Notes from my visit to a consumer brand that has its products made under contract. They want a pocket companion desk robot: a small talking pet with a screen for a face and a head that moves, plus a dock that charges it and turns it towards people. It is for people who work alone at a desk and like to take it along. They expect to sell 50,000 a year, as a middle-priced gift, and no screws may show in use.

**On the desk**
- Docked and looking ahead, at most 90 mm high; dock within 80 × 65 mm; both together at most 120 g.
- The dock turns the robot at least 130° each way, at 100°/s.
- The head turns 40° each way, and looks 20° up and 5° down, at 150°/s, on or off the dock. It may wear a costume of up to 5 g.
- It sees, hears, speaks, and notices someone near or a stroke on its head. The dock glows.
- People will twist the head and turn the robot by hand. Nothing may break, and it must still know where it faces.
- Supply is 5 V by USB-C, 12 W at most. Any plug with the standard 12.35 × 6.5 mm overmould must fit.
- It docks by feel from 1.5 mm off, survives being docked backwards, comes off with one hand, and stays put on a desk that slopes 5°.

**Away from the dock**
- About an hour of use.
- It stands by itself on a level desk, costume included.
- It hangs on a pocket edge up to 1 mm thick and clings to a steel door. A 10 N snag on whatever it hangs by must not break it.

Use is indoors and dry, at 5 to 35 °C, with pocket lint.

# The design

**1. What the joints must carry**

I allow 25 g for the head. Its screen and board put the centre of mass about 12 mm ahead of the pitch axis: 0.025 × 9.81 × 12 = 2.9 mN·m. A 5 g costume sits about 18 mm ahead when the head looks down, which adds 0.9. Pitch must therefore hold 3.8 mN·m. Yaw and turntable only accelerate the robot and overcome friction. The harder cases come from people: a twisted head, a snagged arm, and a head that overhangs its toes.

**2. Two joints in the robot, one in the dock**

A turntable alone would leave the robot stiff in a pocket. Driven feet would put a third motor into something that hangs on cloth. So yaw and pitch travel with the robot, and the large turn stays in the dock.

**3. One gearmotor, three times**

An 8 mm stepper with a 25:1 gearbox gives 3.7 mN·m at 576°/s. Direct drive has no reserve, since pitch needs 3.8. A 14-tooth pinion on a 48-tooth sector gives 3.7 × 3.43 × 0.9 = 11.4 mN·m at 168°/s, three times the need. The turntable has two stages, 4.8:1 in all: 3.7 × 4.8 × 0.81 = 14.4 mN·m at 120°/s.

**4. A low dock, so its motor lies down**

The gearmotor is 19.7 mm long over its shaft. Upright, with floor, roof and pad, it makes a dock of about 23 mm and lifts the robot 8 mm on the same footprint. Lying in the tail it fits a dock 14.6 mm high. The price is a crown wheel to turn the drive through a right angle. Two steel plates, about 14 g together, keep the dock down.

**5. Hands are stronger than small gears**

A finger pushing 5 N at the head's side, 24 mm out, makes 120 mN·m, or 17 N at the sector's 7.2 mm pitch radius. On a pinion tooth that is 17 / (2 × 0.3 × 0.28) ≈ 100 MPa, too much for nylon. Stronger gears would only pass the load on to the gearbox. Each joint therefore has a moulded click clutch, estimated to slip at 22 mN·m in the neck and 29 in the dock, about twice what the drives give. The angle sensors sit on the driven side, so they read the true angle after a slip. Hard stops stand at ±50° for yaw and ±160° for the turntable.

**6. Wires through the moving joints**

- **Neck:** a motor on the neck's axis would block the cable, so the yaw motor stands beside it. The hollow neck has a 5.6 mm journal and a bore of at least 3.65 mm for a flat cable 3.5 mm wide. About 0.7 mm of wall remains under the clutch grooves. A flange under the shells takes the pull when someone lifts the robot by its head.
- **Turntable:** a slip ring would allow endless turning, which nobody asked for, and would add sliding contacts. A four-core lead coiled 2.25 turns round a drum covers the travel.

**7. Docking by feel**

Wireless charging would forgive more misplacement, but its coil would compete with the magnets and steel in a small foot, and data would need its own link. Four spring pins carry supply and data. They stand in a ramped boss 0.9 mm high, which catches the sole's slot from 1.8 mm aside. Two magnet pairs pull an estimated 1.5 N against the pins' 4 × 0.2 = 0.8 N. A transistor blocks reversed supply.

**8. Standing, hanging and clinging**

The head leans past the sole, so a steel keeper on the foot magnets and a steel heel weight pull the balance back. Two fixed arms hook over a pocket edge. The gap narrows from about 2.3 mm at the shoulder to 1.2 mm at a small grip. Two 6 mm magnets behind the back hold to steel, above two rubber pads.

**9. Frames hold the gears, shells hold the looks**

Glass-filled PBT frames carry motors and bearings, so the robot's shells have no part in a gear mesh. In the dock, the lower shell also seats the crown wheel and the ring gear. A pilot bore or moulded dowels locate each gearmotor. The shells are PC-ABS, 1.1 mm thick on the robot and 1.3 mm on the dock. Screws inside and snap loops close the robot; the dock's four case screws enter from below.

**How it is made**

- Shells, frames, gears, neck, arms and windows: injection moulded, since 50,000 a year pays for the tools. This asks for draft, even walls and gates on hidden or free faces.
- Gears, clutches, bushes and the turntable's lower disc: acetal or nylon. Light arc: diffusing PC. Face window: smoked acrylic.
- Ballast, keeper and heel weight: stamped steel, tumbled and zinc plated.
- Rubber and foam pads: die cut, with adhesive.
- Six circuit boards: machine placed.
- Bought: gearmotors, angle sensors, magnets, balls, spring pins, hinge pins, USB-C socket, 200 mAh cell, display, camera, radar, speaker and 24 screws in three sizes.

**How it goes together**

1. Lay ballast and gears in the lower base shell, screw on the gear case with its motor, and slide the board's socket into the tail.
2. Drop in the balls, plug in the lead, wind the turntable two turns as it goes down, and close the dock.
3. Fit sector and sensor to the neck, and pin the neck into the head frame.
4. Add lower head shell, main board and face. Plug in the leads and snap on the upper shell.
5. Thread the yaw sector and body frame onto the neck; add cell, back and foot.
6. Screw on the body board, plug it in from the front, and snap on the chest.

For service, the dock opens by its four screws with the pad in place. The body has a pry notch behind the chest seam, and the head has one too, but square catches make opening either a bench job.

**Check against the brief**

- Height: met, 79 mm looking ahead and about 86 looking fully up.
- Dock: met, 68.8 × 56.6 mm. Turned aside, the head overhangs it by about 5 mm.
- Mass: not shown yet; 100 g is budgeted of the 120 allowed, to be weighed.
- Turntable: met, ±150° at 120°/s.
- Head: met, ±45°, 25° up and 10° down at 168°/s, with the costume.
- Senses, voice and glow: provided; performance to be tested.
- Twisting by hand: to be tested. A loose dock slides on the desk at about 0.5 × 1 N × 15 mm = 7.5 mN·m, before its clutch slips, so that clutch works only when the dock is held.
- Knowing where it faces: met for the joints by the sensors' position, but missed when a loose dock turns on the desk, which no sensor reads. That needs a gyroscope on the base board, which isn't in the model yet.
- USB-C: met; the recess is at least 13.1 × 7.0 mm. The supply is laid out for 2.4 A, which is 12 W; the actual draw is to be tested.
- Docking from 1.5 mm off: met, 1.8 mm. Backwards docking and the 5° slope: to be tested.
- One-handed removal: to be tested, by tipping the robot over its toe. A straight lift takes the dock along, because the net 0.7 N exceeds its 0.44 N weight. That stays open: the magnets would have to pull less than 0.8 + 0.44 = 1.24 N.
- An hour of use: to be tested; it allows 200 mA on average. One motor with both phases full on takes 2 × 0.12² × 20 / 3.7 = 0.156 A, so the loads must be added up first.
- Standing alone: to be tested. The estimated balance is 2.2 mm behind the toe, and only 0.7 mm with costume and head down. A slope of about 4° tips it, or about 1° in that last pose. A nod that stops sharply may too: its braking must be worked out, or the heel weight enlarged.
- Pocket edge: met, 1.2 mm at the grip.
- Steel door: to be tested; the rubber pads lie almost flush, and must stand prouder if it slides.
- Snag: 10 N at the tip makes about 12 MPa in an arm, perhaps twice that at the root's fillet, which it bears, as PC-ABS yields at about 50; the glued joint is to be tested.
- No screws showing: met; the only visible ones are under the dock.
- Lint: to be tested; the joints have no seals.
- 5 to 35 °C: not shown; the cell may charge only up to about 45 °C, so its warmth must be measured in a 35 °C room.
- Price: not costed.

design.py (build123d, millimetres) builds the pieces and their assembly, and ends with product, the parts list, where each made piece names the folder of its shop programs. Its other words: bodies: what moves as one, the first standing still; joins: how the copies of a body hold; joints: a tree, each at 0 in the pose drawn; couples: gears, screws, belts and cables; cables: drawn only; order: each copy with the way it comes from, and how far; show: about six seconds of the product at work; yearly: how many are made in a year; spec: the ratings, loads, sizes and flows of such a product; drives: what moves each axis; tools: tool points with their payload. Part 1 of 3:

FILE: design.py
"""Pocket companion robot on its turntable dock. It looks along +x; the turntable and the neck turn about z."""
import functools
import math

from build123d import *


# ---- Mouldings and screws
WALL, BASE_WALL = 1.1, 1.3
SKIN_DRAFT, DRAFT = 1.5, 0.6
PLAY, FIT = 0.2, 0.1  # running play on a diameter; that of the pin-formed bearings which set a mesh
LEAD_IN = 0.3
GATE_SINK, GATE_WELL_D, GATE_NOTCH = 0.5, 1.8, (2.6, 0.7)  # recesses that keep a gate's vestige under a running face
SCREW_D, SCREW_L, LONG_SCREW_L, SCREW_PILOT, SCREW_CLEAR, BOSS_D = 1.4, 3.5, 4, 1.1, 1.6, 3
CASE_SCREW_D, CASE_SCREW_L, CASE_PILOT, CASE_CLEAR = 1.7, 6, 1.35, 2
BOARD_T = 0.8
LOOP_T, BODY_BARB, HEAD_BARB = 0.9, 0.6, 0.7  # snap loops, and how deep their square catches hold
SNAP_ROOM = 0.15  # how far a loop has passed its catch when the seam is shut

# ---- Gearmotor, angle sensors and gears
GEARBOX_D, GEARBOX_L, CAN_D, MOTOR_L = 9, 8.7, 8, 16.7
EAR_AT, EAR_W, EAR_T = 6, 3, 0.5
DOWEL_AT, DOWEL_D, DOWEL_L = 3.5, 1, 0.8  # two holes in the gearmotor's face locate it
SHAFT_D, SHAFT_FLAT, SHAFT_L = 1.5, 0.45, 3
SENSOR_W, SENSOR_TAIL, SENSOR_T, ROTOR_D = 9, 5, 2.2, 5.6
STUB_D, STUB_FLAT = 4, 1.5  # D shaft of the 4 mm hollow-shaft sensors
FINE, COARSE, PRESSURE_ANGLE, BACKLASH = 0.3, 0.4, 20, 0.09  # modules
PINION_TEETH, SECTOR_TEETH, CROWN_TEETH, SPUR_TEETH, RING_TEETH = 14, 48, 28, 30, 72
PINION_GAP, PINION_W, SECTOR_W = 0.3, 2.4, 2
SECTOR_CUT, SECTOR_HALF, SECTOR_RIM = 60, 66, 5.9  # half angles of the teeth and of the solid ends; radius under the rim
DETENT_FLANK, DETENT_TIP = 30, 0.2  # the wedges of all three clutches: degrees from the tangent, width of the tip
NECK_CENTRES = FINE * (PINION_TEETH + SECTOR_TEETH) / 2
BASE_CENTRES = COARSE * (SPUR_TEETH + RING_TEETH) / 2

# ---- Base
BASE_R, TAIL_X, TAIL_R = 28.3, -40.5, 15.5
PAD_T, BASE_SEAM, BASE_TOP = 0.5, 7.6, 14.6
TOP_ROUND, BOTTOM_ROUND, TAIL_ROUND = 5.2, 5.9, 3.8
FLOOR, ROOF = PAD_T + BASE_WALL, BASE_TOP - BASE_WALL
DISC_R, DISC_GAP = 17.9, 0.25
ARC_IN, ARC_OUT, ARC_HALF = 21, 23, 122
ARC_T, BRIDGE_T, LAMP_COUNT, LAMP_STEP = 2.3, 1, 16, 15  # the lamps stand as far apart as they lie below the arc's face
USB_W, USB_H, USB_L, USB_X = 8.94, 3.26, 6.8, -38.3  # USB Type-C receptacle, 6 pin
RECESS_W, RECESS_H, RECESS_Z, RECESS_BLEND, PORT_WALL = 13.2, 7.1, 5.45, 0.3, 1.1  # clears a 12.35 x 6.5 USB-C overmould
BASE_BOARD_Z, BASE_BOARD_R, BOARD_SLIDE = 7.2, 24.6, 1.3
USB_Z = BASE_BOARD_Z - USB_H / 2
CASE_SCREW_R, CASE_SCREW_ANGLE, TAIL_SCREW, CASE_SEAT = 22, 60, (-30, 7.6), 5.4
LID_Z, LID_T, LID_SCREW_R, LID_ANGLES = 4.8, 0.9, 19, (0, 110, -110)
LOBE_SCREW, LOBE_EAR_W, LOBE_PILOT_END = (-27, -11.4), 3.6, 1.4  # the screw that holds the gearmotor's pinion down in the crown wheel
BALLAST_IN, BALLAST_OUT, BALLAST_T, BALLAST_HALF = 15.4, 22.9, 1.5, 135
BALLAST_Z = FLOOR - 0.3  # sunk in the floor, so that thick plates stay clear of the gear case
DRIVE_TURN, MESH_ANGLE, MOTOR_Z, CROWN_TO_MOTOR = 10.5, 12, 6.4, 6.7  # the drive lies askew in the tail
GEAR_Z, CROWN_POST_D, CROWN_SEAT, HUB_D, HUB_SEAT_D = 2, 2.2, (8.2, 10.2), 6, 8.3
CROWN_WELL = 0.3  # the floor is sunk inside the crown wheel's seat, under its gate
CLUTCH_R, CLUTCH_Z, CLUTCH_T, CLUTCH_ARM_T, CLUTCH_REACH, CLUTCH_LIFT, CLUTCH_NOTCHES = 12, 2.9, 1.3, 1, 52.5, 0.5, 24
BALL_D, RACE_R, BALL_COUNT, BALL_POST_D = 2.5, 14.8, 5, 4.6
DISH_Z, DISH_FLOOR, DISH_R, FLANGE_R, FLANGE_Z, RACE_DEEP = 10.4, 11.45, 16.3, 18.8, 12.95, 0.2
DISC_SCREW_SEAT, DISC_SCREWS = 9.8, ((4, 0), (-4, 0))
DISC_STOP, STOP_LUG_R, STOP_LUG_HALF = 160, 19.9, 4  # the turntable's hard stop, within the 333 degrees of its sensor
DRUM_R, DRUM_Z, COIL_R, COIL_TURNS = 6.4, 8.3, (7.5, 11.3), 2.25  # the dock's lead lies coiled round a drum under the disc
PIN_L, PIN_D, PLUNGER_D, PIN_PITCH = 3.45, 1.5, 0.9, 2.5  # spring pins at their working height
KEY_W, KEY_H, KEY_RAMP = 2.4, 0.9, 1.6  # the ramped boss round the pins, which centres the sole
PIN_BOARD_L, PIN_BOARD_W = 18, 10.6
MAGNET_D, MAGNET_T, MAGNET_Y = 4, 2, 9.4

# ---- Body. Rows: z, half width, depth behind and ahead of the seam, fullness behind and ahead
BODY_SEAM = -0.5
BODY = ((14.6, 11, 5, 7.1, 3.5, 3), (15.1, 13.2, 6.7, 8.3, 3.8, 3.3), (16.4, 15, 8, 9.5, 4.2, 3.7), (18.3, 16.3, 8.9, 10.7, 4.5, 3.9),
        (21, 17.2, 9.4, 11.6, 4.8, 4), (25, 17.7, 9.7, 12.3, 4.8, 4), (30, 17.8, 9.8, 12.4, 4.8, 4), (35, 17.8, 9.8, 12.1, 4.8, 4),
        (39, 17.7, 9.7, 11.5, 4.8, 4), (42.5, 17.4, 9.5, 10.7, 4.6, 4), (44.6, 16.4, 8.9, 9.6, 4.4, 4), (45.8, 14.2, 7.4, 7.9, 4, 3.2),
        (46.4, 10.6, 5, 5.2, 3.5, 3), (46.6, 5, 2.2, 2.2, 2.6, 2.6))
CAP_LOW, CAP_HIGH, CAP_RISE = 19.7, 21.8, (11.5, 15.6, 17.6)  # the foot cap's edge rises between these half widths
BODY_NOTCH = (0.5, 1.5)
CHEST_W, CHEST_H, CHEST_Z, CHEST_SEAT, CHEST_X = 4.6, 2.6, 27.8, 10.6, 11.9
REAR_PAD_W, REAR_PAD_H, REAR_PAD_T, REAR_PAD_Y, REAR_PAD_Z, REAR_PAD_X = 3, 4.6, 0.5, 6.55, 27.7, -9.75
VENT_D, VENT_Y, VENT_Z = 0.9, 2, 30.6
ARM_Y, ARM_Z, ARM_X, ARM_LEAN = 10.9, 41.2, 11.6, 11.5
# Rows of an arm: height from its shoulder, half width, depth behind and ahead of ARM_X, fullness behind and ahead
ARM = ((-12.9, 1.7, 2, 3.5, 5, 4), (-12.6, 2.3, 2.6, 4.4, 5, 4), (-11.7, 2.8, 3, 5, 6, 4.5), (-10.4, 2.95, 3.2, 5.2, 6, 4.5), (-7.8, 3, 3.4, 5.2, 6, 4.5),
       (-5, 3, 3.6, 4.9, 6, 4.5), (-2.4, 3, 3.8, 4.3, 6, 4.5), (0.1, 3, 3.9, 3.4, 6, 4.2), (1.9, 2.8, 3.5, 2.4, 4.5, 3.6), (2.9, 2.1, 2.1, 1.4, 3.5, 3), (3.3, 1, 0.7, 0.5, 3, 2.6))
ARM_ROOT, ARM_BACK, ARM_GRIP = -2.5, (12.95, 13.7), (-9.3, 3.2, 0.55)  # under side of the root; back face at root and tip; grip's height, length, rise
PEG_D, PEG_END = 3.6, 8
WEAR_MAGNET_D, WEAR_MAGNET_T, WEAR_MAGNET_AT, WEAR_MAGNET_X = 6, 2, (3.6, 35.6), -9.3  # one with its north pole outward, one with its south
DECK_Z, DECK_TOP, DECK_X, DECK_Y, CEILING = 40.2, 41.2, 7.4, 13.85, 44.9
TUBE_D, TUBE_END, BUSH_D, BUSH_L, BUSH_FLANGE_D, BUSH_FLANGE_T = 9, 33, 7.3, 2.6, 8.6, 0.5
BUSH_PRESS, BUSH_CLOSURE = 0.08, 0.07  # a bush's interference in the tube, and how far that closes its bore
LEG_X, LEG_Y, REAR_LEG_X, REAR_LEG_Y, LEG_END = 4, -3.4, (-5.5, -4.5), 1.2, 20.7
FRAME_LUG_X, FRAME_SCREWS = -5, ((-10, 43.15), (REAR_LEG_Y, 24))
BODY_BOARD_X, BODY_BOARD_Y, BODY_BOARD_Z, BODY_BOARD_SCREWS = 6.6, (-5.3, 13.2), (21.8, 38.1), (23.6, 35.9)
BODY_CATCH_X, BODY_CATCH_Z, FOOT_CATCH_X = (-4.5, -3), (41.4, 42.5), (4.8, 6.3)
FRONT_HOOK, REAR_HOOK, LEDGE_TOP = (9.05, (0, 6)), (-7.65, (-5.6, 0.4)), 20.6  # outer face and span of the foot cap's hooks
CELL_X, CELL_Y, CELL_H = (-7.6, 7.4), (-13.9, -5.9), 20  # it may swell by 1.9 between its wall and the shells
CELL_WALL_X, CELL_WALL_Y, CELL_WALL_END = -6.5, (-5.35, -4.5), 20.2  # its rear corner also keys the foot cap's rear hook
CAP_FLOOR, FOOT_MAGNET_Z = BASE_TOP + WALL, 15.6
# The keeper and the heel weight balance the head: the centre of mass lies 2.2 behind the toe, and 0.7 with a costume and the head down
KEEPER_X, KEEPER_W, KEEPER_T, KEEPER_PEG, KEEPER_PEG_D = (-6.4, 2.6), 24, 2, (-3.3, 8), 2
WEIGHT_X, WEIGHT_T = REAR_PAD_X + WALL, 3
WEIGHT = ((-4.1, 22), (8.6, 22), (11.2, 26), (11.2, 38), (7.9, 38), (7.9, 31.3), (-4.1, 31.3))
FOOT_BOARD_X, FOOT_BOARD_W, CONTACT_SIZE, CELL_PAD_SIZE, CELL_PAD_T = (-3, 5.6), 12.6, (3.5, 2), (10.4, 7), 0.8
BACKING_SIZE, BACKING_T = (5, 11), 1.6  # the foam between the foot board and the keeper
SOLE_SLOT_W, SOLE_CHAMFER = KEY_W + 2 * (KEY_RAMP + PLAY), 0.7  # its edge slides down the dock's ramp from 1.8 aside

# ---- Neck
NECK_D, NECK_HOLE_D, PITCH_Z = 7.6, 8.2, 58.5
JOURNAL_D, YOKE_D, YOKE_HALF, TRUNNION_END, NECK_TOP = 5.6, 7, 4.05, 6.35, 60.7
LUG_Z, LUG_R, LUG_W, LUG_BEVEL = (43.75, 44.75), 7.3, 5, 0.5  # the flange that takes the pull and meets the stop; its bevel clears the chest
NECK_GATE_Z = PITCH_Z + 2.1  # in a notch in the right trunnion's thrust face
YAW_STOP, SECTOR_STOP, STOP_R = 50, 52, (6, 7.3)  # where the flange and the yaw sector meet the frame's curved wall; its radii
BORE_D, FLEX_WAY_D, BORE_END, BORE_WAIST = 4.7, 3.65, 47, 36.5  # the neck's flat cable, 3.5 wide, is pushed straight through
PITCH_PIN_D, PITCH_PIN_L, PITCH_PIN_IN, KNURL_D, KNURL_L = 1.5, 5, 3, 1.58, 2  # one in each trunnion, clear of the bore
BEAM_IN, BEAM_T, BEAM_REAR, SECTOR_LIFT = 2.9, 0.7, -4.9, 0.2  # the two spring beams of a sector's clutch
PITCH_SECTOR_ANGLE = 32.5
RING_MAGNET_D, RING_MAGNET_BORE, RING_MAGNET_T = 8, JOURNAL_D + 0.04, 2
RING_MAGNET_Z = TUBE_END - BUSH_FLANGE_T - 0.3 - RING_MAGNET_T
JOURNAL_END = RING_MAGNET_Z - 0.5

# ---- Head. Rows: x, half width, depth below and above the seam, fullness below and above
HEAD_SEAM, FACE_X = 62.2, 22.6
HEAD = ((-10.8, 3, 1.6, 1.6, 2.6, 2.6), (-10.65, 6.5, 3.8, 3.6, 3, 3), (-10.2, 9.8, 6.1, 5.9, 3.2, 3.2), (-9, 13.2, 7.8, 7.6, 3.3, 3.3),
        (-7, 15.8, 9.3, 8.9, 3.4, 3.4), (-3.8, 18, 10.7, 10.1, 3.5, 3.5), (0, 19.7, 11.6, 11.1, 3.6, 3.6), (4.3, 21.2, 12.3, 12, 3.7, 3.7),
        (9, 22.5, 12.95, 12.9, 3.8, 3.8), (14, 23.6, 13.55, 13.6, 3.8, 3.8), (18, 24.2, 14.05, 14, 3.8, 3.8), (20.6, 24.3, 14.25, 14.1, 3.8, 3.8),
        (22.6, 24, 14.1, 13.8, 3.8, 3.8), (23.4, 23.8, 13.9, 13.6, 3.8, 3.8))
BEZEL = ((22.6, 24, 14.1, 13.8, 3.8, 3.8), (23.3, 23.7, 13.8, 13.5, 3.8, 3.8), (23.8, 23.1, 13.2, 12.9, 3.8, 3.8), (24.05, 22.2, 12.3, 12, 3.9, 3.9), (24.15, 21.1, 11.2, 11, 4, 4))
FACE_Z, WINDOW_W, WINDOW_H, WINDOW_N, WINDOW_X, WINDOW_CROWN = 62.2, 40, 19.6, 4.2, 23.1, 24.65
CAMERA_Z, SURROUND_D, LENS_D = FACE_Z + WINDOW_H / 2, 3.4, 2.6
PLATE_X, DISPLAY_W, DISPLAY_H, DISPLAY_T = 22.1, 33, 16.8, 1.5
MOUTH_RIB_X, MOUTH_RIB_Y, MOUTH_RIB_IN = (21.1, 22.05), (6.5, 11.5), 11.6
HEAD_NOTCH_X, HEAD_NOTCH_H = (17.8, 19.8), 0.55
SLOT_W, SLOT_X, SCOOP_END, SCOOP_SLOPE, SCOOP_R = 8.3, (-7.3, 5.7), (-9.5, 54.9), 24, 9
SCOOP_LINE_Y, SCOOP_LINE_W = 1.15, 0.25
SOUND_D, SOUND_PITCH, SOUND_Z = 0.9, 2, 64.8
MIC_PORTS, MIC_PORT_D = ((-6.9, 0), (-5.2, 6), (-5.2, -6)), 0.8
MIC_SEAT, GASKET_T, GASKET_SQUEEZE, MIC_BOARD_X, MIC_BOARD_W = 68.75, 0.5, 0.3, (-8.25, -1.4), 25
FOIL_AT, FOIL_SLOPE, FOIL_SIZE = (4, 0, 72.85), 11.5, (8, 12, 0.1)  # the touch electrode's flat under the crown
SPEAKER_X, SPEAKER_Z, SPEAKER_SIZE = -8.6, 63.4, (12, 6, 2.8)
CREST_FRONT, CREST_Z, CREST_SLOPE, CREST_WALL, CREST_BLEND = 21.1, 76.4, 6, 1.05, 0.25
# Sections of the crest: height, length, half width, radius of the rear corners
CREST = ((-1.5, 13.1, 11.2, 3.6), (-0.4, 12.6, 10.7, 3.5), (0.7, 12, 10.1, 3.3), (1.6, 11.4, 9.5, 3.1), (2.2, 10.7, 8.8, 2.8), (2.55, 9.7, 7.8, 2.4))
INSERT_X, CREST_PEGS, CREST_PEG_D, LIGHT_HOLE = (19.7, 20.85), ((13.5, 5.5), (13.5, -5.5)), 1.7, (18.2, 4.5)
CHEEK_IN, CHEEK_OUT, CHEEK_REAR, BEAM_X, BEAM_Z = 6.5, 8, -2.8, (14.1, 15.4), (50.9, 69.5)
FLEX_NOTCH_W, FLEX_NOTCH_Z = 6, 65.5  # in the beam, for the latch of the neck's cable
WING_Y, WING_Z, FOOT_AT, FOOT_Z = 18.2, (57.4, 62), (1.6, 11.6), (55.8, 56.7)
HEAD_CATCH_Z, CHEEK_CATCH_X = (60.2, 61.8), (0.2, 1.8)
PITCH_MOTOR_ANGLE, PITCH_MOTOR_Y = 10, -3.3
MAIN_BOARD_X, MAIN_BOARD_W, MAIN_BOARD_H, MAIN_SCREW_AT = 17, 43, 22.6, (15.8, 59.6)
RADAR_AT, RADAR_SIZE = (18.6, 64.6), (4.6, 5.4, 1.2)

# ---- Sockets on the boards
TOP_PLUG_H, SIDE_PLUG_H, SIDE_PLUG_L = 3.8, 1.75, 2.6  # JST SUR, mated: height of top and side entry; the latter's wires start this far from its centre
DOCK_PLUG_H, DOCK_PLUG_L = 2.9, 4.6  # JST SH, side entry, likewise
LATCH_H, LATCH_L = 1, 1.9  # flip-lock sockets: height; centre to mouth
WIRE_D, DOCK_WIRE_D, FLEX_T, FLEX_PITCH = 0.4, 0.5, 0.15, 0.5
# Side entry: the centre, and the angle at which the mouth points
BASE_SOCKETS = {"motor": ((-12.3, 15.2), 190), "dock": ((-20.9, -11.4), -27)}
BODY_SOCKETS = {"dock": ((8.8, 27.7), -90), "cell": ((3.9, 33.95), 180), "motor": ((9.6, 34.2), 0)}  # all on the front, open while the chest is off
BODY_LATCH = (2, 24.1)
# The main board's are all on its back, open while the upper shell is off
MAIN_SOCKETS = {"motor": (12.6, 64.2), "sensor": (15, 69.4), "speaker": (-12.6, 64.3), "microphones": (-14.2, 68.4)}
MAIN_LATCHES = {"neck": (0, 69.4), "camera": (8.6, 70), "display": (-6.4, 70)}
FOOT_LEAD, MIC_LEAD, FOIL_LEAD = (4.3, 0), (-3.75, -9.9), (-2.5, 11.6)


def polar(r, degrees):
    return r * math.cos(math.radians(degrees)), r * math.sin(math.radians(degrees))


def both(u, v):
    """A place and its twin across the robot's middle."""
    return (u, v), (u, -v)


CASE_SCREWS = (*both(*polar(CASE_SCREW_R, CASE_SCREW_ANGLE)), *both(*TAIL_SCREW))
LID_SCREWS = [polar(LID_SCREW_R, a) for a in LID_ANGLES]
BALLS = [polar(RACE_R, 360 * k / BALL_COUNT) for k in range(BALL_COUNT)]
DOCK_PINS = [(0, (k - 1.5) * PIN_PITCH) for k in range(4)]
DOCK_WIRES = [(COIL_R[0], (k - 1.5) * 1.5) for k in range(4)]
LAMP_ANGLES = [(k - (LAMP_COUNT - 1) / 2) * LAMP_STEP for k in range(LAMP_COUNT)]
MAGNETS = both(0, MAGNET_Y)
DRIVE = Rot(0, 0, DRIVE_TURN)
CROWN_X, CROWN_Y = polar(-BASE_CENTRES, MESH_ANGLE)
MOTOR_FACE = CROWN_Y + CROWN_TO_MOTOR
PITCH_MOTOR_X, PITCH_MOTOR_Z = Vector(polar(NECK_CENTRES, PITCH_MOTOR_ANGLE)).X, PITCH_Z + Vector(polar(NECK_CENTRES, PITCH_MOTOR_ANGLE)).Y
YAW_EARS = [(s * EAR_AT, NECK_CENTRES) for s in (1, -1)]
PITCH_EARS = [(PITCH_MOTOR_X, PITCH_MOTOR_Z + s * EAR_AT) for s in (1, -1)]
BASE_EARS = [(CROWN_X + s * EAR_AT, MOTOR_Z) for s in (1, -1)]
PITCH_DOWELS = [(PITCH_MOTOR_X, PITCH_MOTOR_Z + s * DOWEL_AT) for s in (1, -1)]
BASE_DOWELS = [(CROWN_X + s * DOWEL_AT, MOTOR_Z) for s in (1, -1)]
FOIL = Pos(*FOIL_AT) * Rot(0, -FOIL_SLOPE, 0)
MAIN_SCREWS = [(s * MAIN_SCREW_AT[0], MAIN_SCREW_AT[1]) for s in (1, -1)]
SOUND_HOLES = [((k - 1.5) * SOUND_PITCH, SOUND_Z) for k in range(4)]
KEEPER_Z = FOOT_MAGNET_Z + MAGNET_T
MIC_BOARD_Z = MIC_SEAT - GASKET_T * (1 - GASKET_SQUEEZE) - BOARD_T
PLANES = {"head": Plane((0, 0, HEAD_SEAM), (0, 1, 0), (1, 0, 0)), "body": Plane((BODY_SEAM, 0, 0), (0, -1, 0), (0, 0, 1)), "arm": Plane((ARM_X, 0, 0), (0, -1, 0), (0, 0, 1))}
CUT, KEEP = Mode.SUBTRACT, Mode.INTERSECT


# ---- Features. Across an axis, places are (y, z) for "x", (x, z) for "y" and (x, y) for "z"
def point(axis, place, level):
    u, v = place
    return Vector({"x": (level, u, v), "y": (u, level, v), "z": (u, v, level)}[axis])


def pins(axis, places, d, tip, root, draft=0.0):
    """Round bosses or core pins, d across at the tip and growing by the draft toward the root."""
    length = abs(root - tip)
    planes = [Plane(point(axis, p, tip), z_dir=point(axis, (0, 0), root - tip)) for p in places]
    grown = d / 2 + length * math.tan(math.radians(draft))
    return [Solid.make_cone(d / 2, grown, length, p) if draft else Solid.make_cylinder(d / 2, length, p) for p in planes]


def rib(axis, u, v, tip, root, draft=DRAFT):
    """A rib or pocket that spans u by v at its tip and grows by the draft toward its root."""
    ends = []
    for level, more in ((tip, 0), (root, abs(root - tip) * math.tan(math.radians(draft)))):
        u0, u1, v0, v1 = min(u) - more, max(u) + more, min(v) - more, max(v) + more
        ends.append(Wire.make_polygon([point(axis, p, level) for p in ((u0, v0), (u1, v0), (u1, v1), (u0, v1))]))
    return Solid.make_loft(ends, ruled=True)


def block(x, y, z):
    return Solid.make_box(abs(x[1] - x[0]), abs(y[1] - y[0]), abs(z[1] - z[0]), Plane((min(x), min(y), min(z))))


def prism(axis, corners, start, end):
    return Solid.extrude(Face(Wire.make_polygon([point(axis, p, start) for p in corners])), point(axis, (0, 0), end - start))


def about(middle, size):
    return middle - size / 2, middle + size / 2


def sided(side, span):
    return tuple(side * v for v in span)


def barb(heel, toe, high):
    """A catch's section, (along, out): a square face that holds, a land, and a long lead-in."""
    return (heel, 0), (heel, high), (heel + 0.25, high), (toe, 0)


def lead_in(axis, places, d, face, inward, edge=LEAD_IN):
    """45 degree mouths for holes of d; they run on far enough to ease the flat of a D as well."""
    depth = edge + d / 6
    return [Solid.make_cone(d / 2 + edge, d / 2 + edge - depth, depth, Plane(point(axis, p, face), z_dir=point(axis, (0, 0), inward))) for p in places]


def dowels(places, face):
    """Pointed pins along +y for the holes in a gearmotor's face."""
    d = DOWEL_D - 0.03
    return pins("y", places, d, face - 0.2, face + DOWEL_L - LEAD_IN) + pins("y", places, d - 0.3, face + DOWEL_L, face + DOWEL_L - LEAD_IN, math.degrees(math.atan(0.15 / LEAD_IN)))


def wedge(tip, base):
    """The section of a clutch's detent, or of its notch, on +x between these radii."""
    half = DETENT_TIP / 2 + abs(base - tip) / math.tan(math.radians(DETENT_FLANK))
    corners = [(tip, -DETENT_TIP / 2), (tip, DETENT_TIP / 2), (base, half), (base, -half)]
    return Face(Wire.make_polygon(corners if tip > base else corners[::-1]))


def dock_oval(foot, top, high):
    """A tapered oval round the dock's pins, of these widths at the turntable's face and at that height."""
    with BuildPart() as oval:
        for level, width in ((BASE_TOP, foot), (BASE_TOP + high, top)):
            with BuildSketch(Plane.XY.offset(level)):
                SlotCenterToCenter(3 * PIN_PITCH, width, rotation=90)
        loft(ruled=True)
    return oval.part


def sole_chamfer():
    return dock_oval(SOLE_SLOT_W, SOLE_SLOT_W - 2 * SOLE_CHAMFER, SOLE_CHAMFER)


def d_shape(d, flat):
    """The section of a shaft with a flat on its +x side."""
    with BuildSketch() as section:
        Circle(d / 2)
        with Locations((flat + d / 2, 0)):
            Rectangle(d, d, mode=CUT)
    return section.sketch


def d_stub(length):
    """A sensor's D shaft along +z, with a pointed end."""
    with BuildPart() as stub:
        extrude(d_shape(STUB_D, STUB_FLAT), length)
        chamfer(stub.faces().sort_by(Axis.Z)[-1].edges(), LEAD_IN)
    return stub.part


def arc_band(inner, outer, start, end, corner=0.0):
    with BuildSketch() as band:
        with BuildLine():
            rims = [CenterArc((0, 0), r, start, end - start) for r in (inner, outer)]
            for t in (0, 1):
                Line(rims[0] @ t, rims[1] @ t)
        make_face()
        if corner:
            fillet(band.vertices(), corner)
    return band.sketch


def gear_outline(module, teeth, phase=0.0, addendum=1.0):
    """Involute teeth; the first one points along the phase angle."""
    pitch_r = module * teeth / 2
    base_r, tip_r, root_r = pitch_r * math.cos(math.radians(PRESSURE_ANGLE)), pitch_r + addendum * module, pitch_r - 1.25 * module
    involute = lambda r: math.tan(a := math.acos(min(base_r / r, 1))) - a
    half = lambda r: math.degrees((math.pi * module - BACKLASH) / (4 * pitch_r) + involute(pitch_r) - involute(r))
    start = max(base_r, root_r)
    radii, edges = (start, (start + 1.4 * tip_r) / 2.4, tip_r), []
    for k in range(teeth):
        middle, step = phase + 360 * k / teeth, 360 / teeth
        flanks = [[polar(r, middle + s * half(r)) for r in radii] for s in (-1, 1)]
        edges += [Edge.make_three_point_arc(*f) for f in flanks] + [Edge.make_line(flanks[0][2], flanks[1][2])]
        feet = [polar(root_r, middle + a) for a in (-half(start), half(start), step - half(start))]
        edges.append(Edge.make_line(feet[1], feet[2]))
        if start > root_r:
            edges += [Edge.make_line(foot, f[0]) for foot, f in zip(feet, flanks)]
    return Face(Wire(edges))


# ---- Sculpted skins
def arch(half, mid, peak, n):
    """Half a superellipse in XY, from (half, mid) over (0, peak) to (-half, mid). n: 2 an ellipse, 5 nearly square. It leans in from mid by the draft."""
    high, lean = peak - mid, math.tan(math.radians(SKIN_DRAFT)) * abs(peak - mid)
    rays = [(math.cos(k * math.pi / 400), math.sin(k * math.pi / 400)) for k in range(401)]
    unit = [(c / (r := (abs(c) ** n + abs(s) ** n) ** (1 / n)), s / r) for c, s in rays]
    points = [Vector((half - lean * v) * u, mid + high * v) for u, v in unit[::25]]
    ways = [Vector(-lean, way * high).normalized() * abs(high) * math.pi / 16 for way in (1, -1)]
    return Edge.make_spline(points, ways, parameters=list(range(17)), scale=False)


def even(rows, count=24):
    """Rows at even steps, on curves that pass through the given ones and never overshoot them."""
    steps = [math.hypot(b[0] - a[0], max(abs(v - u) for u, v in zip(a[1:4], b[1:4]))) for a, b in zip(rows, rows[1:])]
    rates = [[(v - u) / h for u, v in zip(a, b)] for a, b, h in zip(rows, rows[1:], steps)]
    slopes = [rates[0], *([2 * p * q / (p + q) if p * q > 0 else 0 for p, q in zip(a, b)] for a, b in zip(rates, rates[1:])), rates[-1]]
    out = []
    for i in range(count):
        s, k = i * sum(steps) / (count - 1), 0
        while k < len(steps) - 1 and s > steps[k]:
            s, k = s - steps[k], k + 1
        t, h = s / steps[k], steps[k]
        out.append([(1 + 2 * t) * (1 - t) ** 2 * a + t * (1 - t) ** 2 * h * p + t * t * (3 - 2 * t) * b + t * t * (t - 1) * h * q for a, b, p, q in zip(rows[k], rows[k + 1], slopes[k], slopes[k + 1])])
    return out


def inset(rows, wall):
    """The rows of the surface that lies one wall further in."""
    out = []
    for k, row in enumerate(rows):
        a, b = rows[max(k - 1, 0)], rows[min(k + 1, len(rows) - 1)]
        leans = [math.atan2(b[i] - a[i], b[0] - a[0]) for i in (1, 2, 3)]
        along = wall * math.sin(max(leans, key=abs))
        out.append([row[0] + along, *(row[i + 1] - (wall - along * math.sin(t)) / math.cos(t) for i, t in enumerate(leans)), *row[4:]])
    return out


@functools.cache
def skin(rows, plane, wall=0.0, side=0):
    """A smooth solid through rows (place along the plane's normal, half width, reach to -Y, reach to +Y, fullness to -Y, to +Y); with wall, the room inside it; side -1 or 1 gives one half."""
    sections = []
    for place, half, low, high, n_low, n_high in inset(even(rows), wall):
        edges = [arch(half, 0, -low, n_low), arch(half, 0, high, n_high)]
        if side:
            corners = [(half, 0), (half, -side), (-half, -side), (-half, 0)] if wall else [(half, 0), (-half, 0)]
            edges = [edges[side > 0], *(Edge.make_line(p, q) for p, q in zip(corners, corners[1:]))]
        sections.append(PLANES[plane].offset(place) * Wire(edges))
    return Solid.make_loft(sections)


def squircle(half, low, high, n):
    return Face(Wire([arch(half, 0, -low, n), arch(half, 0, high, n)]))


def teardrop(r, tail, tail_r):
    """The base in plan: a circle about the turntable, drawn out to a round tail."""
    centre = tail + tail_r
    way = Vector(polar(1, 90 + math.degrees(math.asin((r - tail_r) / -centre))))
    a, b = way * r, Vector(centre, 0) + way * tail_r
    a2, b2 = Vector(a.X, -a.Y), Vector(b.X, -b.Y)
    return Wire([Edge.make_three_point_arc(a2, (r, 0), a), Edge.make_line(a, b), Edge.make_three_point_arc(b, (tail, 0), b2), Edge.make_line(b2, a2)])


@functools.cache
def base_skin(side, wall=0.0):
    """Half of the base, above (1) or below (-1) its seam. Its edge is a quarter ellipse, and the lower tail is fuller, round the socket."""
    high = (BASE_TOP - BASE_SEAM if side > 0 else BASE_SEAM - PAD_T) - wall
    sections, turns = [], [polar(1, 2 + 10.5 * k) for k in range(9)]
    for c, s in turns:
        fall, rise = (turns[0][0] - c) / (turns[0][0] - turns[-1][0]), (s - turns[0][1]) / (turns[-1][1] - turns[0][1])
        side_in = wall + ((TOP_ROUND if side > 0 else BOTTOM_ROUND) - wall) * fall
        tail_in = side_in if side > 0 else wall + (TAIL_ROUND - wall) * fall ** 2.4 + 0.2 * rise
        sections.append(Pos(0, 0, BASE_SEAM + side * high * rise) * teardrop(BASE_R - side_in, TAIL_X + tail_in, TAIL_R - side_in))
    return Solid.make_loft(sections)


@functools.cache
def foot_zone():
    """All that lies below the edge of the foot cap."""
    start, end, out = CAP_RISE
    with BuildPart() as zone:
        with BuildSketch(Plane.YZ):
            with BuildLine():
                Line((0, CAP_LOW), (start, CAP_LOW))
                Bezier((start, CAP_LOW), (end - 1, CAP_LOW), (end - 1.6, CAP_HIGH), (out - 0.6, CAP_HIGH))
                Polyline((out - 0.6, CAP_HIGH), (40, CAP_HIGH), (40, 0), (0, 0))
                mirror(about=Plane.YZ)
            make_face()
        extrude(amount=40, both=True)
    return zone.part


# ---- Bought parts
def tapping_screw(d, length):
    with BuildPart() as screw:
        with BuildSketch(Plane.XZ):
            Polygon((0, -length), (0.11 * d, -length), (d / 2, 0.8 * d - length), (d / 2, 0), (0.95 * d, 0), (0.95 * d, 0.48 * d), (0.66 * d, 0.82 * d), (0, 0.82 * d), align=None)
        revolve(axis=Axis.Z)
        with BuildSketch(Plane.XY.offset(0.3 * d)):
            for turn in (0, 90):
                Rectangle(d, 0.22 * d, rotation=turn)
        extrude(amount=d, mode=CUT)
    return screw.part


def make_screw():
    return tapping_screw(SCREW_D, SCREW_L)


def make_long_screw():
    return tapping_screw(SCREW_D, LONG_SCREW_L)


def make_case_screw():
    return tapping_screw(CASE_SCREW_D, CASE_SCREW_L)


def chamfered_round(d, length, edge):
    with BuildPart() as part:
        Cylinder(d / 2, length, align=(Align.CENTER, Align.CENTER, Align.MIN))
        chamfer(part.edges().filter_by(GeomType.CIRCLE), edge)
    return part.part


def make_dock_magnet():
    return chamfered_round(MAGNET_D, MAGNET_T, 0.15)


def make_wearing_magnet():
    return chamfered_round(WEAR_MAGNET_D, WEAR_MAGNET_T, 0.15)


def make_ring_magnet():
    with BuildPart() as ring:
        add(chamfered_round(RING_MAGNET_D, RING_MAGNET_T, 0.15))
        add(pins("z", [(0, 0)], RING_MAGNET_BORE, 0, RING_MAGNET_T), mode=CUT)
    return ring.part


def make_pitch_pin():
    """The knurl at its inner end bites into the neck."""
    with BuildPart() as pin:
        add(chamfered_round(PITCH_PIN_D, PITCH_PIN_L, 0.15))
        with BuildSketch(Plane.XY.offset(LEAD_IN)):
            with PolarLocations(KNURL_D / 2 - 0.1, 10):
                RegularPolygon(0.1, 4)
        extrude(amount=KNURL_L)
    return pin.part


def make_ball():
    with BuildPart() as ball:
        Sphere(BALL_D / 2)
    return ball.part


def make_gearmotor():
    """Stepper can, gearbox and eared front plate; the plate's face is z = 0."""
    with BuildPart() as motor:
        with BuildSketch():
            Circle(GEARBOX_D / 2)
            SlotCenterToCenter(2 * EAR_AT, EAR_W)
            with GridLocations(2 * EAR_AT, 0, 2, 1):
                Circle(SCREW_CLEAR / 2, mode=CUT)
        extrude(amount=-EAR_T)
        add(pins("z", [(0, 0)], GEARBOX_D, -GEARBOX_L, -EAR_T) + pins("z", [(0, 0)], CAN_D, 1 - MOTOR_L, -GEARBOX_L))
        add(block((-2.5, 2.5), (-1.5, 1.5), (-MOTOR_L, 1 - MOTOR_L)))  # terminal block
        add(pins("z", [(0, 0)], SHAFT_D + 0.04, -SHAFT_L, 0) + pins("z", [(s * DOWEL_AT, 0) for s in (1, -1)], DOWEL_D, -DOWEL_L - 0.2, 0), mode=CUT)
    return motor.part


def make_gearmotor_shaft():
    with BuildPart() as shaft:
        add(pins("z", [(0, 0)], SHAFT_D, -SHAFT_L, PINION_GAP))
        extrude(Plane.XY.offset(PINION_GAP) * d_shape(SHAFT_D, SHAFT_FLAT), SHAFT_L - PINION_GAP)
        chamfer(shaft.faces().sort_by(Axis.Z)[-1].edges(), 0.15)
    return shaft.part


def make_angle_sensor():
    """The case of a hollow-shaft potentiometer; its terminals and its dead band are at the square end, on -x. The wiper is at mid track when the rotor's flat faces +x."""
    with BuildPart() as case:
        with BuildSketch():
            Circle(SENSOR_W / 2)
            Rectangle(SENSOR_TAIL, SENSOR_W, align=(Align.MAX, Align.CENTER))
            Circle(ROTOR_D / 2 + 0.03, mode=CUT)
        extrude(amount=SENSOR_T)
        add(pins("z", [(0, 0)], ROTOR_D + 1.06, 0.67, SENSOR_T - 0.67), mode=CUT)
    return case.part


def make_sensor_rotor():
    with BuildPart() as rotor:
        add(pins("z", [(0, 0)], ROTOR_D, 0.1, SENSOR_T - 0.1) + pins("z", [(0, 0)], ROTOR_D + 1, 0.7, SENSOR_T - 0.7))
        extrude(d_shape(STUB_D + 0.04, STUB_FLAT + 0.02), SENSOR_T, mode=CUT)
        add(lead_in("z", [(0, 0)], STUB_D, 0.1, 1) + lead_in("z", [(0, 0)], STUB_D, SENSOR_T - 0.1, -1), mode=CUT)
    return rotor.part


def make_spring_pin():
    with BuildPart() as pin:
        add(pins("z", [(0, 0)], PIN_D, 0, 2.2) + pins("z", [(0, 0)], PLUNGER_D, 2.2, PIN_L))
        fillet(pin.edges().sort_by(Axis.Z)[-1], 0.3)
    return pin.part


def make_usb_socket():
    """USB Type-C receptacle: mouth 8.34 x 2.56, tongue 6.69 x 0.7; the mouth is at x = 0."""
    with BuildPart() as socket:
        with BuildSketch(Plane.YZ):
            SlotOverall(USB_W, USB_H)
        extrude(amount=USB_L)
        with BuildSketch(Plane.YZ):
            SlotOverall(8.34, 2.56)
        extrude(amount=6.2, mode=CUT)
        add(block((1, 6.2), about(0, 6.69), about(0, 0.7)))
    return socket.part


def make_cell():
    with BuildPart() as cell:
        Box(CELL_X[1] - CELL_X[0], CELL_Y[1] - CELL_Y[0], CELL_H, align=(Align.CENTER, Align.CENTER, Align.MIN))
        fillet(cell.edges().filter_by(Axis.Z), 3)
        fillet(cell.edges().group_by(Axis.Z)[0] + cell.edges().group_by(Axis.Z)[-1], 1)
    return cell.part


def make_display():
    with BuildPart() as display:
        Box(DISPLAY_W, DISPLAY_H, DISPLAY_T, align=(Align.CENTER, Align.CENTER, Align.MAX))
    return display.part


def make_camera():
    """The lens is at z = 0 and looks along +z."""
    with BuildPart() as camera:
        add(pins("z", [(0, 0)], LENS_D, 0, -2.7))
        add(block(about(0, 5), about(0, 5), (-4.8, -2.7)))
    return camera.part


def make_speaker():
    """Its gasket is at z = 0, round the diaphragm."""
    width, height, depth = SPEAKER_SIZE
    with BuildPart() as speaker:
        with BuildSketch():
            RectangleRounded(width, height, 1)
        extrude(amount=depth)
        with BuildSketch():
            RectangleRounded(width - 1.6, height - 1.6, 0.5)
        extrude(amount=0.5, mode=CUT)
    return speaker.part


def make_radar():
    with BuildPart() as radar:
        Box(*RADAR_SIZE, align=(Align.CENTER, Align.CENTER, Align.MIN))
    return radar.part


# ---- Base
def port_recess():
    """The oval recess for the plug, with 2 degrees of draft, and the opening for the socket."""
    with BuildPart() as recess:
        with BuildSketch(Plane.YZ.offset(USB_X)):
            with Locations((0, RECESS_Z)):
                SlotOverall(RECESS_W - 0.1, RECESS_H - 0.1)
        extrude(amount=-4, taper=-2)
        with BuildSketch(Plane.YZ.offset(USB_X)):
            with Locations((0, USB_Z)):
                SlotOverall(USB_W + 0.2, USB_H + 0.2)
        extrude(amount=PORT_WALL + 0.1)
    return recess.part


def recess_mouth():
    """The recess with the blend round its mouth."""
    width, height = RECESS_W + 2 * RECESS_BLEND, RECESS_H + 2 * RECESS_BLEND
    return rounded_window([(0, RECESS_Z)], width, height, height / 2 - 0.05, TAIL_X - 2, USB_X - 0.3)


def recess_rim(shell):
    """The edges where the plug's recess meets a shell's outside."""
    recess = port_recess()
    return [edge for edge in shell.edges().filter_by(GeomType.BSPLINE).filter_by_position(Axis.X, TAIL_X, USB_X - 0.5) if recess.distance_to(edge @ 0.5) < 0.01]


def case_screw_wells():
    return pins("z", CASE_SCREWS, 3.5, CASE_SEAT, 0, DRAFT)


def ballast_bed():
    with BuildPart() as bed:
        extrude(Plane.XY.offset(BALLAST_Z) * arc_band(BALLAST_IN - 0.1, BALLAST_OUT + 0.1, -BALLAST_HALF - 0.5, BALLAST_HALF + 0.5, 1), 1)
    return bed.part

def make_lower_base_shell():
    crown = [tuple((DRIVE * Pos(CROWN_X, CROWN_Y)).position)[:2]]
    with BuildPart() as shell:
        add(pins("z", CASE_SCREWS, 5.4, BASE_BOARD_Z, 0, DRAFT) + pins("z", LID_SCREWS, BOSS_D, LID_Z, 0) + pins("z", [LOBE_SCREW], BOSS_D, LID_Z, 0, DRAFT))
        with BuildSketch():  # a web between the lobe's boss and its neighbour
            SlotArc(Edge.make_line(LOBE_SCREW, CASE_SCREWS[-1]), 1)
        extrude(amount=LID_Z - 0.5, taper=DRAFT)
        add(rib("z", (-42, USB_X + PORT_WALL), about(0, RECESS_W + 1.8), BASE_SEAM, 0))
        for angle in (40, -40, 95, -95):
            add(Rot(0, 0, angle) * rib("z", (25.6, 30), about(0, 1.1), BASE_SEAM, 0))
        add(base_skin(-1, BASE_WALL / 2), mode=KEEP)
        add(base_skin(-1).cut(base_skin(-1, BASE_WALL), ballast_bed()))
        for angle in (40, -40, 95, -95):  # tongues that centre the upper shell
            add(Rot(0, 0, angle) * block((25.6, BASE_R - BASE_WALL - 0.15), about(0, 1.1), (BASE_SEAM, BASE_SEAM + 1.1)))
        add(block((USB_X, USB_X + PORT_WALL), about(0, RECESS_W - 1), (BASE_SEAM, BASE_SEAM + 1.9)))
        add(pins("z", [(0, 0)], HUB_SEAT_D, CLUTCH_Z, FLOOR) + pins("z", [(0, 0)], HUB_SEAT_D + 2.5, GEAR_Z, FLOOR))
        add(pins("z", [(0, 0)], HUB_D + FIT, FLOOR, CLUTCH_Z), mode=CUT)
        add(pins("z", crown, CROWN_SEAT[1], GEAR_Z, FLOOR))  # a ring that bears the crown wheel right under its mesh
        add(pins("z", crown, CROWN_SEAT[0], GEAR_Z, FLOOR - CROWN_WELL), mode=CUT)
        add(pins("z", crown, CROWN_POST_D, LID_Z + LID_T, FLOOR - CROWN_WELL))
        chamfer(shell.edges().filter_by(GeomType.CIRCLE).filter_by_position(Axis.Z, *about(LID_Z + LID_T, 0.02)), LEAD_IN)
        cradle = block(about(CROWN_X, 6), about(MOTOR_FACE + 12, 1.3), (FLOOR, 3.6))
        add(DRIVE * cradle.cut(*pins("y", [(CROWN_X, MOTOR_Z)], CAN_D + 0.06, 0, 20)))
        add(port_recess(), mode=CUT)
        fillet(recess_rim(shell), RECESS_BLEND)
        add(case_screw_wells() + pins("z", CASE_SCREWS, CASE_CLEAR, CASE_SEAT, BASE_SEAM), mode=CUT)
        add(pins("z", LID_SCREWS, SCREW_PILOT, 0, LID_Z), mode=CUT)  # right through; the pad covers them
        add(pins("z", [LOBE_SCREW], SCREW_PILOT, LOBE_PILOT_END, LID_Z), mode=CUT)
    return shell.part


def arc_slot():
    with BuildPart() as slot:
        extrude(Plane.XY.offset(BASE_TOP - ARC_T) * arc_band(ARC_IN - 0.04, ARC_OUT + 0.04, -ARC_HALF - 0.1, ARC_HALF + 0.1, 0.5), ARC_T + 1)
    return slot.part


def make_upper_base_shell():
    board_top = BASE_BOARD_Z + BOARD_T
    with BuildPart() as shell:
        add(pins("z", CASE_SCREWS, 3.4, board_top, BASE_TOP, DRAFT))
        for angle in range(-120, 121, 2 * LAMP_STEP):  # bridges under the light arc, between the lamps
            add(Rot(0, 0, angle) * block((STOP_LUG_R + 0.2, 26), about(0, 1.2), (BASE_TOP - ARC_T - BRIDGE_T, BASE_TOP)))
        stop = DISC_STOP + STOP_LUG_HALF
        extrude(Plane.XY.offset(FLANGE_Z - 0.9) * arc_band(FLANGE_R + 0.25, STOP_LUG_R + 0.1, stop, 360 - stop), 2)  # the turntable's stop
        add(block((-42, USB_X - 0.05), about(0, RECESS_W + 0.6), (BASE_SEAM, BASE_TOP)))
        add(base_skin(1, BASE_WALL / 2), mode=KEEP)
        add(base_skin(1).cut(base_skin(1, BASE_WALL)))
        add(pins("z", [(0, 0)], 2 * (DISC_R + DISC_GAP), ROOF - 1, BASE_TOP), mode=CUT)
        add(arc_slot(), mode=CUT)
        add(block((USB_X - 0.05, USB_X + 2), about(0, RECESS_W - 0.9), (BASE_SEAM, BASE_SEAM + 2)), mode=CUT)
        add(port_recess(), mode=CUT)
        fillet(recess_rim(shell), RECESS_BLEND)
        add(pins("z", CASE_SCREWS, CASE_PILOT, CASE_SEAT + CASE_SCREW_L + 0.5, board_top), mode=CUT)
    return shell.part


def make_light_arc():
    """A deep bar of diffusing PC, lit across an air gap."""
    with BuildPart() as arc:
        extrude(arc_band(ARC_IN, ARC_OUT, -ARC_HALF, ARC_HALF, 0.5), ARC_T)
    return arc.part


def make_base_pad():
    with BuildPart() as pad:
        with BuildSketch():
            add(Face(teardrop(BASE_R - BOTTOM_ROUND, TAIL_X + TAIL_ROUND + 0.7, TAIL_R - BOTTOM_ROUND)))
            with Locations(*CASE_SCREWS):
                Circle(2.6, mode=CUT)
        extrude(amount=PAD_T)
    return pad.part


def make_ballast():
    with BuildPart() as ballast:
        with BuildSketch():
            add(arc_band(BALLAST_IN, BALLAST_OUT, -BALLAST_HALF, BALLAST_HALF, 1))
            with Locations(*LID_SCREWS):
                Circle(BOSS_D / 2 + 0.1, mode=CUT)
            for side in (1, -1):
                with Locations(polar(CASE_SCREW_R + 2, side * CASE_SCREW_ANGLE)):
                    SlotCenterToCenter(4, 5.9, rotation=side * CASE_SCREW_ANGLE, mode=CUT)
        extrude(amount=BALLAST_T)
    return ballast.part


def make_gear_case():
    """The lid of the turntable's gears, square to the drive: it carries the gearmotor and the five ball cups."""
    back = lambda p: tuple((DRIVE.inverse() * Pos(*p)).position)[:2]
    screws, balls, ball_z = [back(p) for p in LID_SCREWS], [back(p) for p in BALLS], DISH_Z + RACE_DEEP - BALL_D
    lug_y, (ear_x, ear_y) = (MOTOR_FACE - 3.3, MOTOR_FACE), back(LOBE_SCREW)
    with BuildPart() as case:
        with BuildSketch(Plane.XY.offset(LID_Z)):
            Circle(17.2)
            for angle in LID_ANGLES:
                with Locations(polar(LID_SCREW_R - 2, angle - DRIVE_TURN)):
                    SlotCenterToCenter(4, 4.6, rotation=angle - DRIVE_TURN)
            with Locations((CROWN_X, CROWN_Y)):
                Circle(6.4)
            with Locations((ear_x + 2, ear_y)):
                SlotCenterToCenter(4, LOBE_EAR_W)
            Polygon((CROWN_X - 7.6, MOTOR_FACE), (CROWN_X - 7.6, lug_y[0] - 1), (CROWN_X - 5.5, CROWN_Y - 2), (-12, CROWN_Y - 5), (-12, MOTOR_FACE), align=None)
            with Locations((CROWN_X + EAR_AT + 1.7, MOTOR_FACE)):
                Rectangle(20, 20, align=(Align.MAX, Align.MIN), mode=CUT)
            with Locations((CROWN_X, MOTOR_FACE)):
                Rectangle(5.4, 6.6, mode=CUT)  # room for the pinion
            RectangleRounded(13.4, 11.6, 2, rotation=-DRIVE_TURN, mode=CUT)  # room for the sensor
            with Locations(*screws, (ear_x, ear_y)):
                Circle(SCREW_CLEAR / 2, mode=CUT)
            with Locations((CROWN_X, CROWN_Y)):
                Circle(CROWN_POST_D / 2 + 0.05, mode=CUT)
        extrude(amount=LID_T)
        add([block([CROWN_X + s * u for u in (DOWEL_AT - 0.8, EAR_AT + BOSS_D / 2)], lug_y, (LID_Z + LID_T, MOTOR_Z + BOSS_D / 2)) for s in (1, -1)])
        add(dowels(BASE_DOWELS, MOTOR_FACE))
        add(pins("z", balls, BALL_POST_D, ball_z + 1.6, LID_Z + LID_T, DRAFT))
        add(pins("z", balls, BALL_D + PLAY, ball_z, ball_z + 2) + pins("z", balls, 2.4, ball_z - 0.9, LID_Z, DRAFT), mode=CUT)
        add(pins("y", BASE_EARS, SCREW_PILOT, *lug_y), mode=CUT)
    return case.part


def make_pinion():
    with BuildPart() as pinion:
        extrude(gear_outline(FINE, PINION_TEETH, 180 / PINION_TEETH), PINION_W, dir=(0, 0, 1))
        extrude(d_shape(SHAFT_D - 0.03, SHAFT_FLAT), PINION_W, mode=CUT)
        add(lead_in("z", [(0, 0)], SHAFT_D, 0, 1, 0.2), mode=CUT)
    return pinion.part


def make_crown_wheel():
    """Spur teeth round its rim and crown teeth on its face, whose flanks lean more toward the outside."""
    pitch_r, pitch_z = FINE * CROWN_TEETH / 2, MOTOR_Z - FINE * PINION_TEETH / 2 - GEAR_Z
    root, tip = pitch_z - 1.25 * FINE, pitch_z + 0.85 * FINE
    with BuildPart() as wheel:
        extrude(gear_outline(COARSE, SPUR_TEETH), root, dir=(0, 0, 1))
        add(pins("z", [(0, 0)], 4.2, LID_Z - GEAR_Z - FIT, root))
        sections = [Wire.make_polygon([(r, -foot, root), (r, foot, root), (r, top, tip), (r, -top, tip)])
                    for r, foot, top in ((pitch_r, 0.33, 0.11), (pitch_r + 0.8, 0.44, 0.03))]
        with PolarLocations(0, CROWN_TEETH):
            add(Solid.make_loft(sections, ruled=True))
        add(pins("z", [(0, 0)], CROWN_POST_D + FIT, 0, 4), mode=CUT)
    return wheel.part


def make_ring_gear():
    """The clutch wheel lies in its well and clicks into the notches."""
    with BuildPart() as gear:
        extrude(gear_outline(COARSE, RING_TEETH), 2.4, dir=(0, 0, 1))
        with BuildSketch(Plane.XY.offset(CLUTCH_Z - GEAR_Z - 0.05)):
            Circle(CLUTCH_R)
            with PolarLocations(0, CLUTCH_NOTCHES, CLUTCH_REACH):
                add(wedge(CLUTCH_R + CLUTCH_LIFT, CLUTCH_R - 0.2))
        extrude(amount=2, mode=CUT)
        add(pins("z", [(0, 0)], HUB_SEAT_D + FIT, 0, 2) + lead_in("z", [(0, 0)], HUB_SEAT_D + FIT, 0, 1), mode=CUT)
    return gear.part


def make_clutch_wheel():
    """Two spokes each carry a leading and a trailing arm, so that it slips alike both ways: at 29 mN m, twice the drive's torque (23 to 39 for friction of 0.12 to 0.3)."""
    rim = CLUTCH_R - PLAY
    with BuildPart() as wheel:
        with BuildSketch():
            Circle(7.5)
            for turn in (0, 180):
                add(arc_band(rim - CLUTCH_ARM_T, rim, turn - CLUTCH_REACH - 7.5, turn + CLUTCH_REACH + 7.5))
                add(arc_band(7, rim - 0.5, turn - 6, turn + 6))
                for way in (1, -1):
                    add(Rot(0, 0, turn + way * CLUTCH_REACH) * wedge(CLUTCH_R + CLUTCH_LIFT, rim - 0.2))
            with Locations((CLUTCH_R - GATE_SINK + GATE_WELL_D / 2, 0)):
                Circle(GATE_WELL_D / 2, mode=CUT)  # a hollow for the gate
        extrude(amount=CLUTCH_T)
        add(pins("z", [(0, 0)], HUB_D, FLOOR + 0.1 - CLUTCH_Z, LID_Z - CLUTCH_Z))
        chamfer(wheel.edges().sort_by(Axis.Z)[0], LEAD_IN)
        extrude(Rot(0, 0, 180) * d_shape(STUB_D + 0.04, STUB_FLAT + 0.02), 3, both=True, mode=CUT)
        add(lead_in("z", [(0, 0)], STUB_D, LID_Z - CLUTCH_Z, -1), mode=CUT)
    return wheel.part


def make_lower_disc():
    with BuildPart() as disc:
        with BuildSketch(Plane.XZ):
            Polygon((0, DISH_Z), (DISH_R, DISH_Z), (DISH_R + 1.2, FLANGE_Z - 0.9), (FLANGE_R, FLANGE_Z - 0.9), (FLANGE_R, FLANGE_Z), (DISH_R + 0.6, FLANGE_Z),
                    (DISH_R - 0.5, DISH_FLOOR), (0, DISH_FLOOR), align=None)
            with Locations((RACE_R, DISH_Z + RACE_DEEP - 1.35)):
                Circle(1.35, mode=CUT)  # ball track
        revolve(axis=Axis.Z)
        extrude(Plane.XY.offset(FLANGE_Z - 0.9) * arc_band(FLANGE_R - 0.5, STOP_LUG_R, -STOP_LUG_HALF, STOP_LUG_HALF), 0.9)
        add(pins("z", [(0, 0)], 2 * DRUM_R, DRUM_Z, DISH_Z))
        add(pins("z", [(0, 0)], 2 * DRUM_R - 1.7, DRUM_Z, DISC_SCREW_SEAT), mode=CUT)
        add(Pos(0, 0, DISH_Z) * Rot(0, 180, 0) * d_stub(DISH_Z - GEAR_Z - 0.3))
        add(pins("z", MAGNETS, MAGNET_D + 1.7, DISH_FLOOR + 1.2, DISH_FLOOR))
        add(pins("z", MAGNETS, MAGNET_D + 0.05, DISH_FLOOR, FLANGE_Z), mode=CUT)
        add(pins("z", DISC_SCREWS, BOSS_D + 0.1, DISC_SCREW_SEAT + 0.8, FLANGE_Z) + pins("z", DISC_SCREWS, SCREW_CLEAR, DISC_SCREW_SEAT, FLANGE_Z), mode=CUT)
        add(pins("z", [(0.25, 0)], 1.6, 5, DISH_FLOOR, DRAFT), mode=CUT)
        with BuildSketch(Plane.XY.offset(DISH_Z)):
            with Locations((COIL_R[0], 0)):
                SlotOverall(7.6, 1.8, rotation=90)  # a bead of glue holds the dock's lead in it
        extrude(amount=DISH_FLOOR - DISH_Z, mode=CUT)
    return disc.part


def skirt_notch(reach):
    """The recess for the gate at the foot of the turntable's skirt, out to that radius."""
    width, height = GATE_NOTCH
    return block((DISC_R - GATE_SINK, reach), about(0, width), (FLANGE_Z, FLANGE_Z + height))


def make_turntable_top():
    with BuildPart() as top:
        add(pins("z", [(0, 0)], 2 * DISC_R, FLANGE_Z, BASE_TOP))
        fillet(top.edges().sort_by(Axis.Z)[-1], 0.25)
        add(skirt_notch(DISC_R + 1), mode=CUT)
        add(pins("z", [(0, 0)], 2 * (DISC_R - 1), FLANGE_Z, DISH_FLOOR + MAGNET_T + 0.05), mode=CUT)
        add(pins("z", DISC_SCREWS, BOSS_D, DISC_SCREW_SEAT + 0.8, BASE_TOP - 1))
        add(pins("z", [(x, y) for x in (-5, 5) for y in (-4.2, 4.2)], 1.2, DISH_FLOOR + BOARD_T, BASE_TOP - 1))  # hold the pin board down
        add(pins("z", DISC_SCREWS, SCREW_PILOT, DISC_SCREW_SEAT + SCREW_L + 0.55, DISC_SCREW_SEAT), mode=CUT)
        add(dock_oval(KEY_W + 2 * KEY_RAMP, KEY_W, KEY_H))
        add(pins("z", DOCK_PINS, PIN_D + 0.1, FLANGE_Z, BASE_TOP - 0.05) + pins("z", DOCK_PINS, PLUNGER_D + PLAY, FLANGE_Z, BASE_TOP + KEY_H), mode=CUT)
    return top.part


def make_base_board():
    """It is lowered ahead of its place and slid back, so that the socket enters the tail: its openings are long."""
    with BuildSketch() as bay:  # for the gearmotor and its lugs
        with Locations((CROWN_X, MOTOR_FACE)):
            Polygon((-9.1, -3.9), (7.9, -3.9), (7.9, 2.2), (5, 2.2), (5, 28), (-5.8, 28), (-5.8, 2.2), (-9.1, 2.2), align=None)
        fillet(bay.vertices(), 0.6)
    with BuildPart() as board:
        with BuildSketch():
            add(Face(teardrop(BASE_BOARD_R, -38.2, 13)))
            with Locations((USB_X + PORT_WALL + 0.1, 0)):
                Rectangle(5, 30, align=(Align.MAX, Align.CENTER), mode=CUT)
            add(DRIVE * bay.sketch, mode=CUT)
            with Locations(*[(u - BOARD_SLIDE / 2, v) for u, v in BALLS]):
                SlotCenterToCenter(BOARD_SLIDE, BALL_POST_D + 0.4, mode=CUT)
            Circle(STUB_D / 2 + 0.3, mode=CUT)
            with Locations(*CASE_SCREWS):
                Circle(CASE_CLEAR / 2, mode=CUT)
        extrude(amount=BOARD_T)
    return board.part


def make_pin_board():
    with BuildPart() as board:
        with BuildSketch():
            RectangleRounded(PIN_BOARD_L, PIN_BOARD_W, 1)
            with Locations(*DISC_SCREWS):
                Circle(BOSS_D / 2 + 0.05, mode=CUT)
        extrude(amount=BOARD_T)
    return board.part


# ---- Body
def rounded_window(places, width, height, radius, start, end):
    """Rounded rectangles across x."""
    with BuildPart() as window:
        with BuildSketch(Plane.YZ.offset(start)):
            with Locations(*places):
                RectangleRounded(width, height, radius)
        extrude(amount=end - start)
    return window.part


def neck_ceiling(start, end):
    """The flat that the neck's flange bears on."""
    return rib("x", about(0, 10), (CEILING, 48), start, end)


def body_loop_window(side):
    return block((BODY_CATCH_X[0] - SNAP_ROOM, BODY_CATCH_X[1] + 0.3), sided(side, (DECK_Y, DECK_Y + 1.5)), (BODY_CATCH_Z[0] - 0.05, BODY_CATCH_Z[1] + 0.05))


def foot_loop_window():
    return block((FOOT_CATCH_X[0] - SNAP_ROOM, FOOT_CATCH_X[1] + 0.3), about(LEG_Y, 1.6), (CAP_LOW - 1, LEDGE_TOP))


def make_front_body_shell():
    loop_y, loop_z = (DECK_Y + 0.1, DECK_Y + 0.1 + LOOP_T), (BODY_CATCH_Z[0] - 0.8, BODY_CATCH_Z[1] + 0.9)
    with BuildPart() as shell:
        add(neck_ceiling(BODY_SEAM, 12))
        for side in (1, -1):  # snap loops, on webs from the side walls
            add(rib("x", sided(side, (loop_y[0] + 0.1, loop_y[1])), loop_z, BODY_CATCH_X[0] - 1, 9, 0.5))
            add(block((4.5, 9), sided(side, (loop_y[1], 18)), loop_z))
        add(rib("x", about(LEG_Y, 3.4), (CAP_LOW, LEDGE_TOP - 0.06), FOOT_CATCH_X[0] - 1, 12, 0.5))
        add(block((FRONT_HOOK[0] + 0.05, 13), FRONT_HOOK[1], (CAP_LOW - 1, LEDGE_TOP)))
        add(block((CHEST_SEAT, 13), about(0, CHEST_W + 2.6), about(CHEST_Z, CHEST_H + 2.6)))
        add(skin(BODY, "body", WALL / 2), mode=KEEP)
        add(skin(BODY, "body", 0, 1).cut(skin(BODY, "body", WALL, 1)))
        add(foot_zone(), mode=CUT)
        add(pins("z", [(0, 0)], NECK_HOLE_D, CEILING - 1, 48), mode=CUT)
        add(rounded_window([(0, CHEST_Z)], CHEST_W + 0.08, CHEST_H + 0.08, 0.6, CHEST_SEAT, 13), mode=CUT)
        add(pins("x", [(s * ARM_Y, ARM_Z) for s in (1, -1)], PEG_D + 0.06, 7, 13), mode=CUT)
        add([body_loop_window(1), body_loop_window(-1), foot_loop_window()], mode=CUT)
    return shell.part
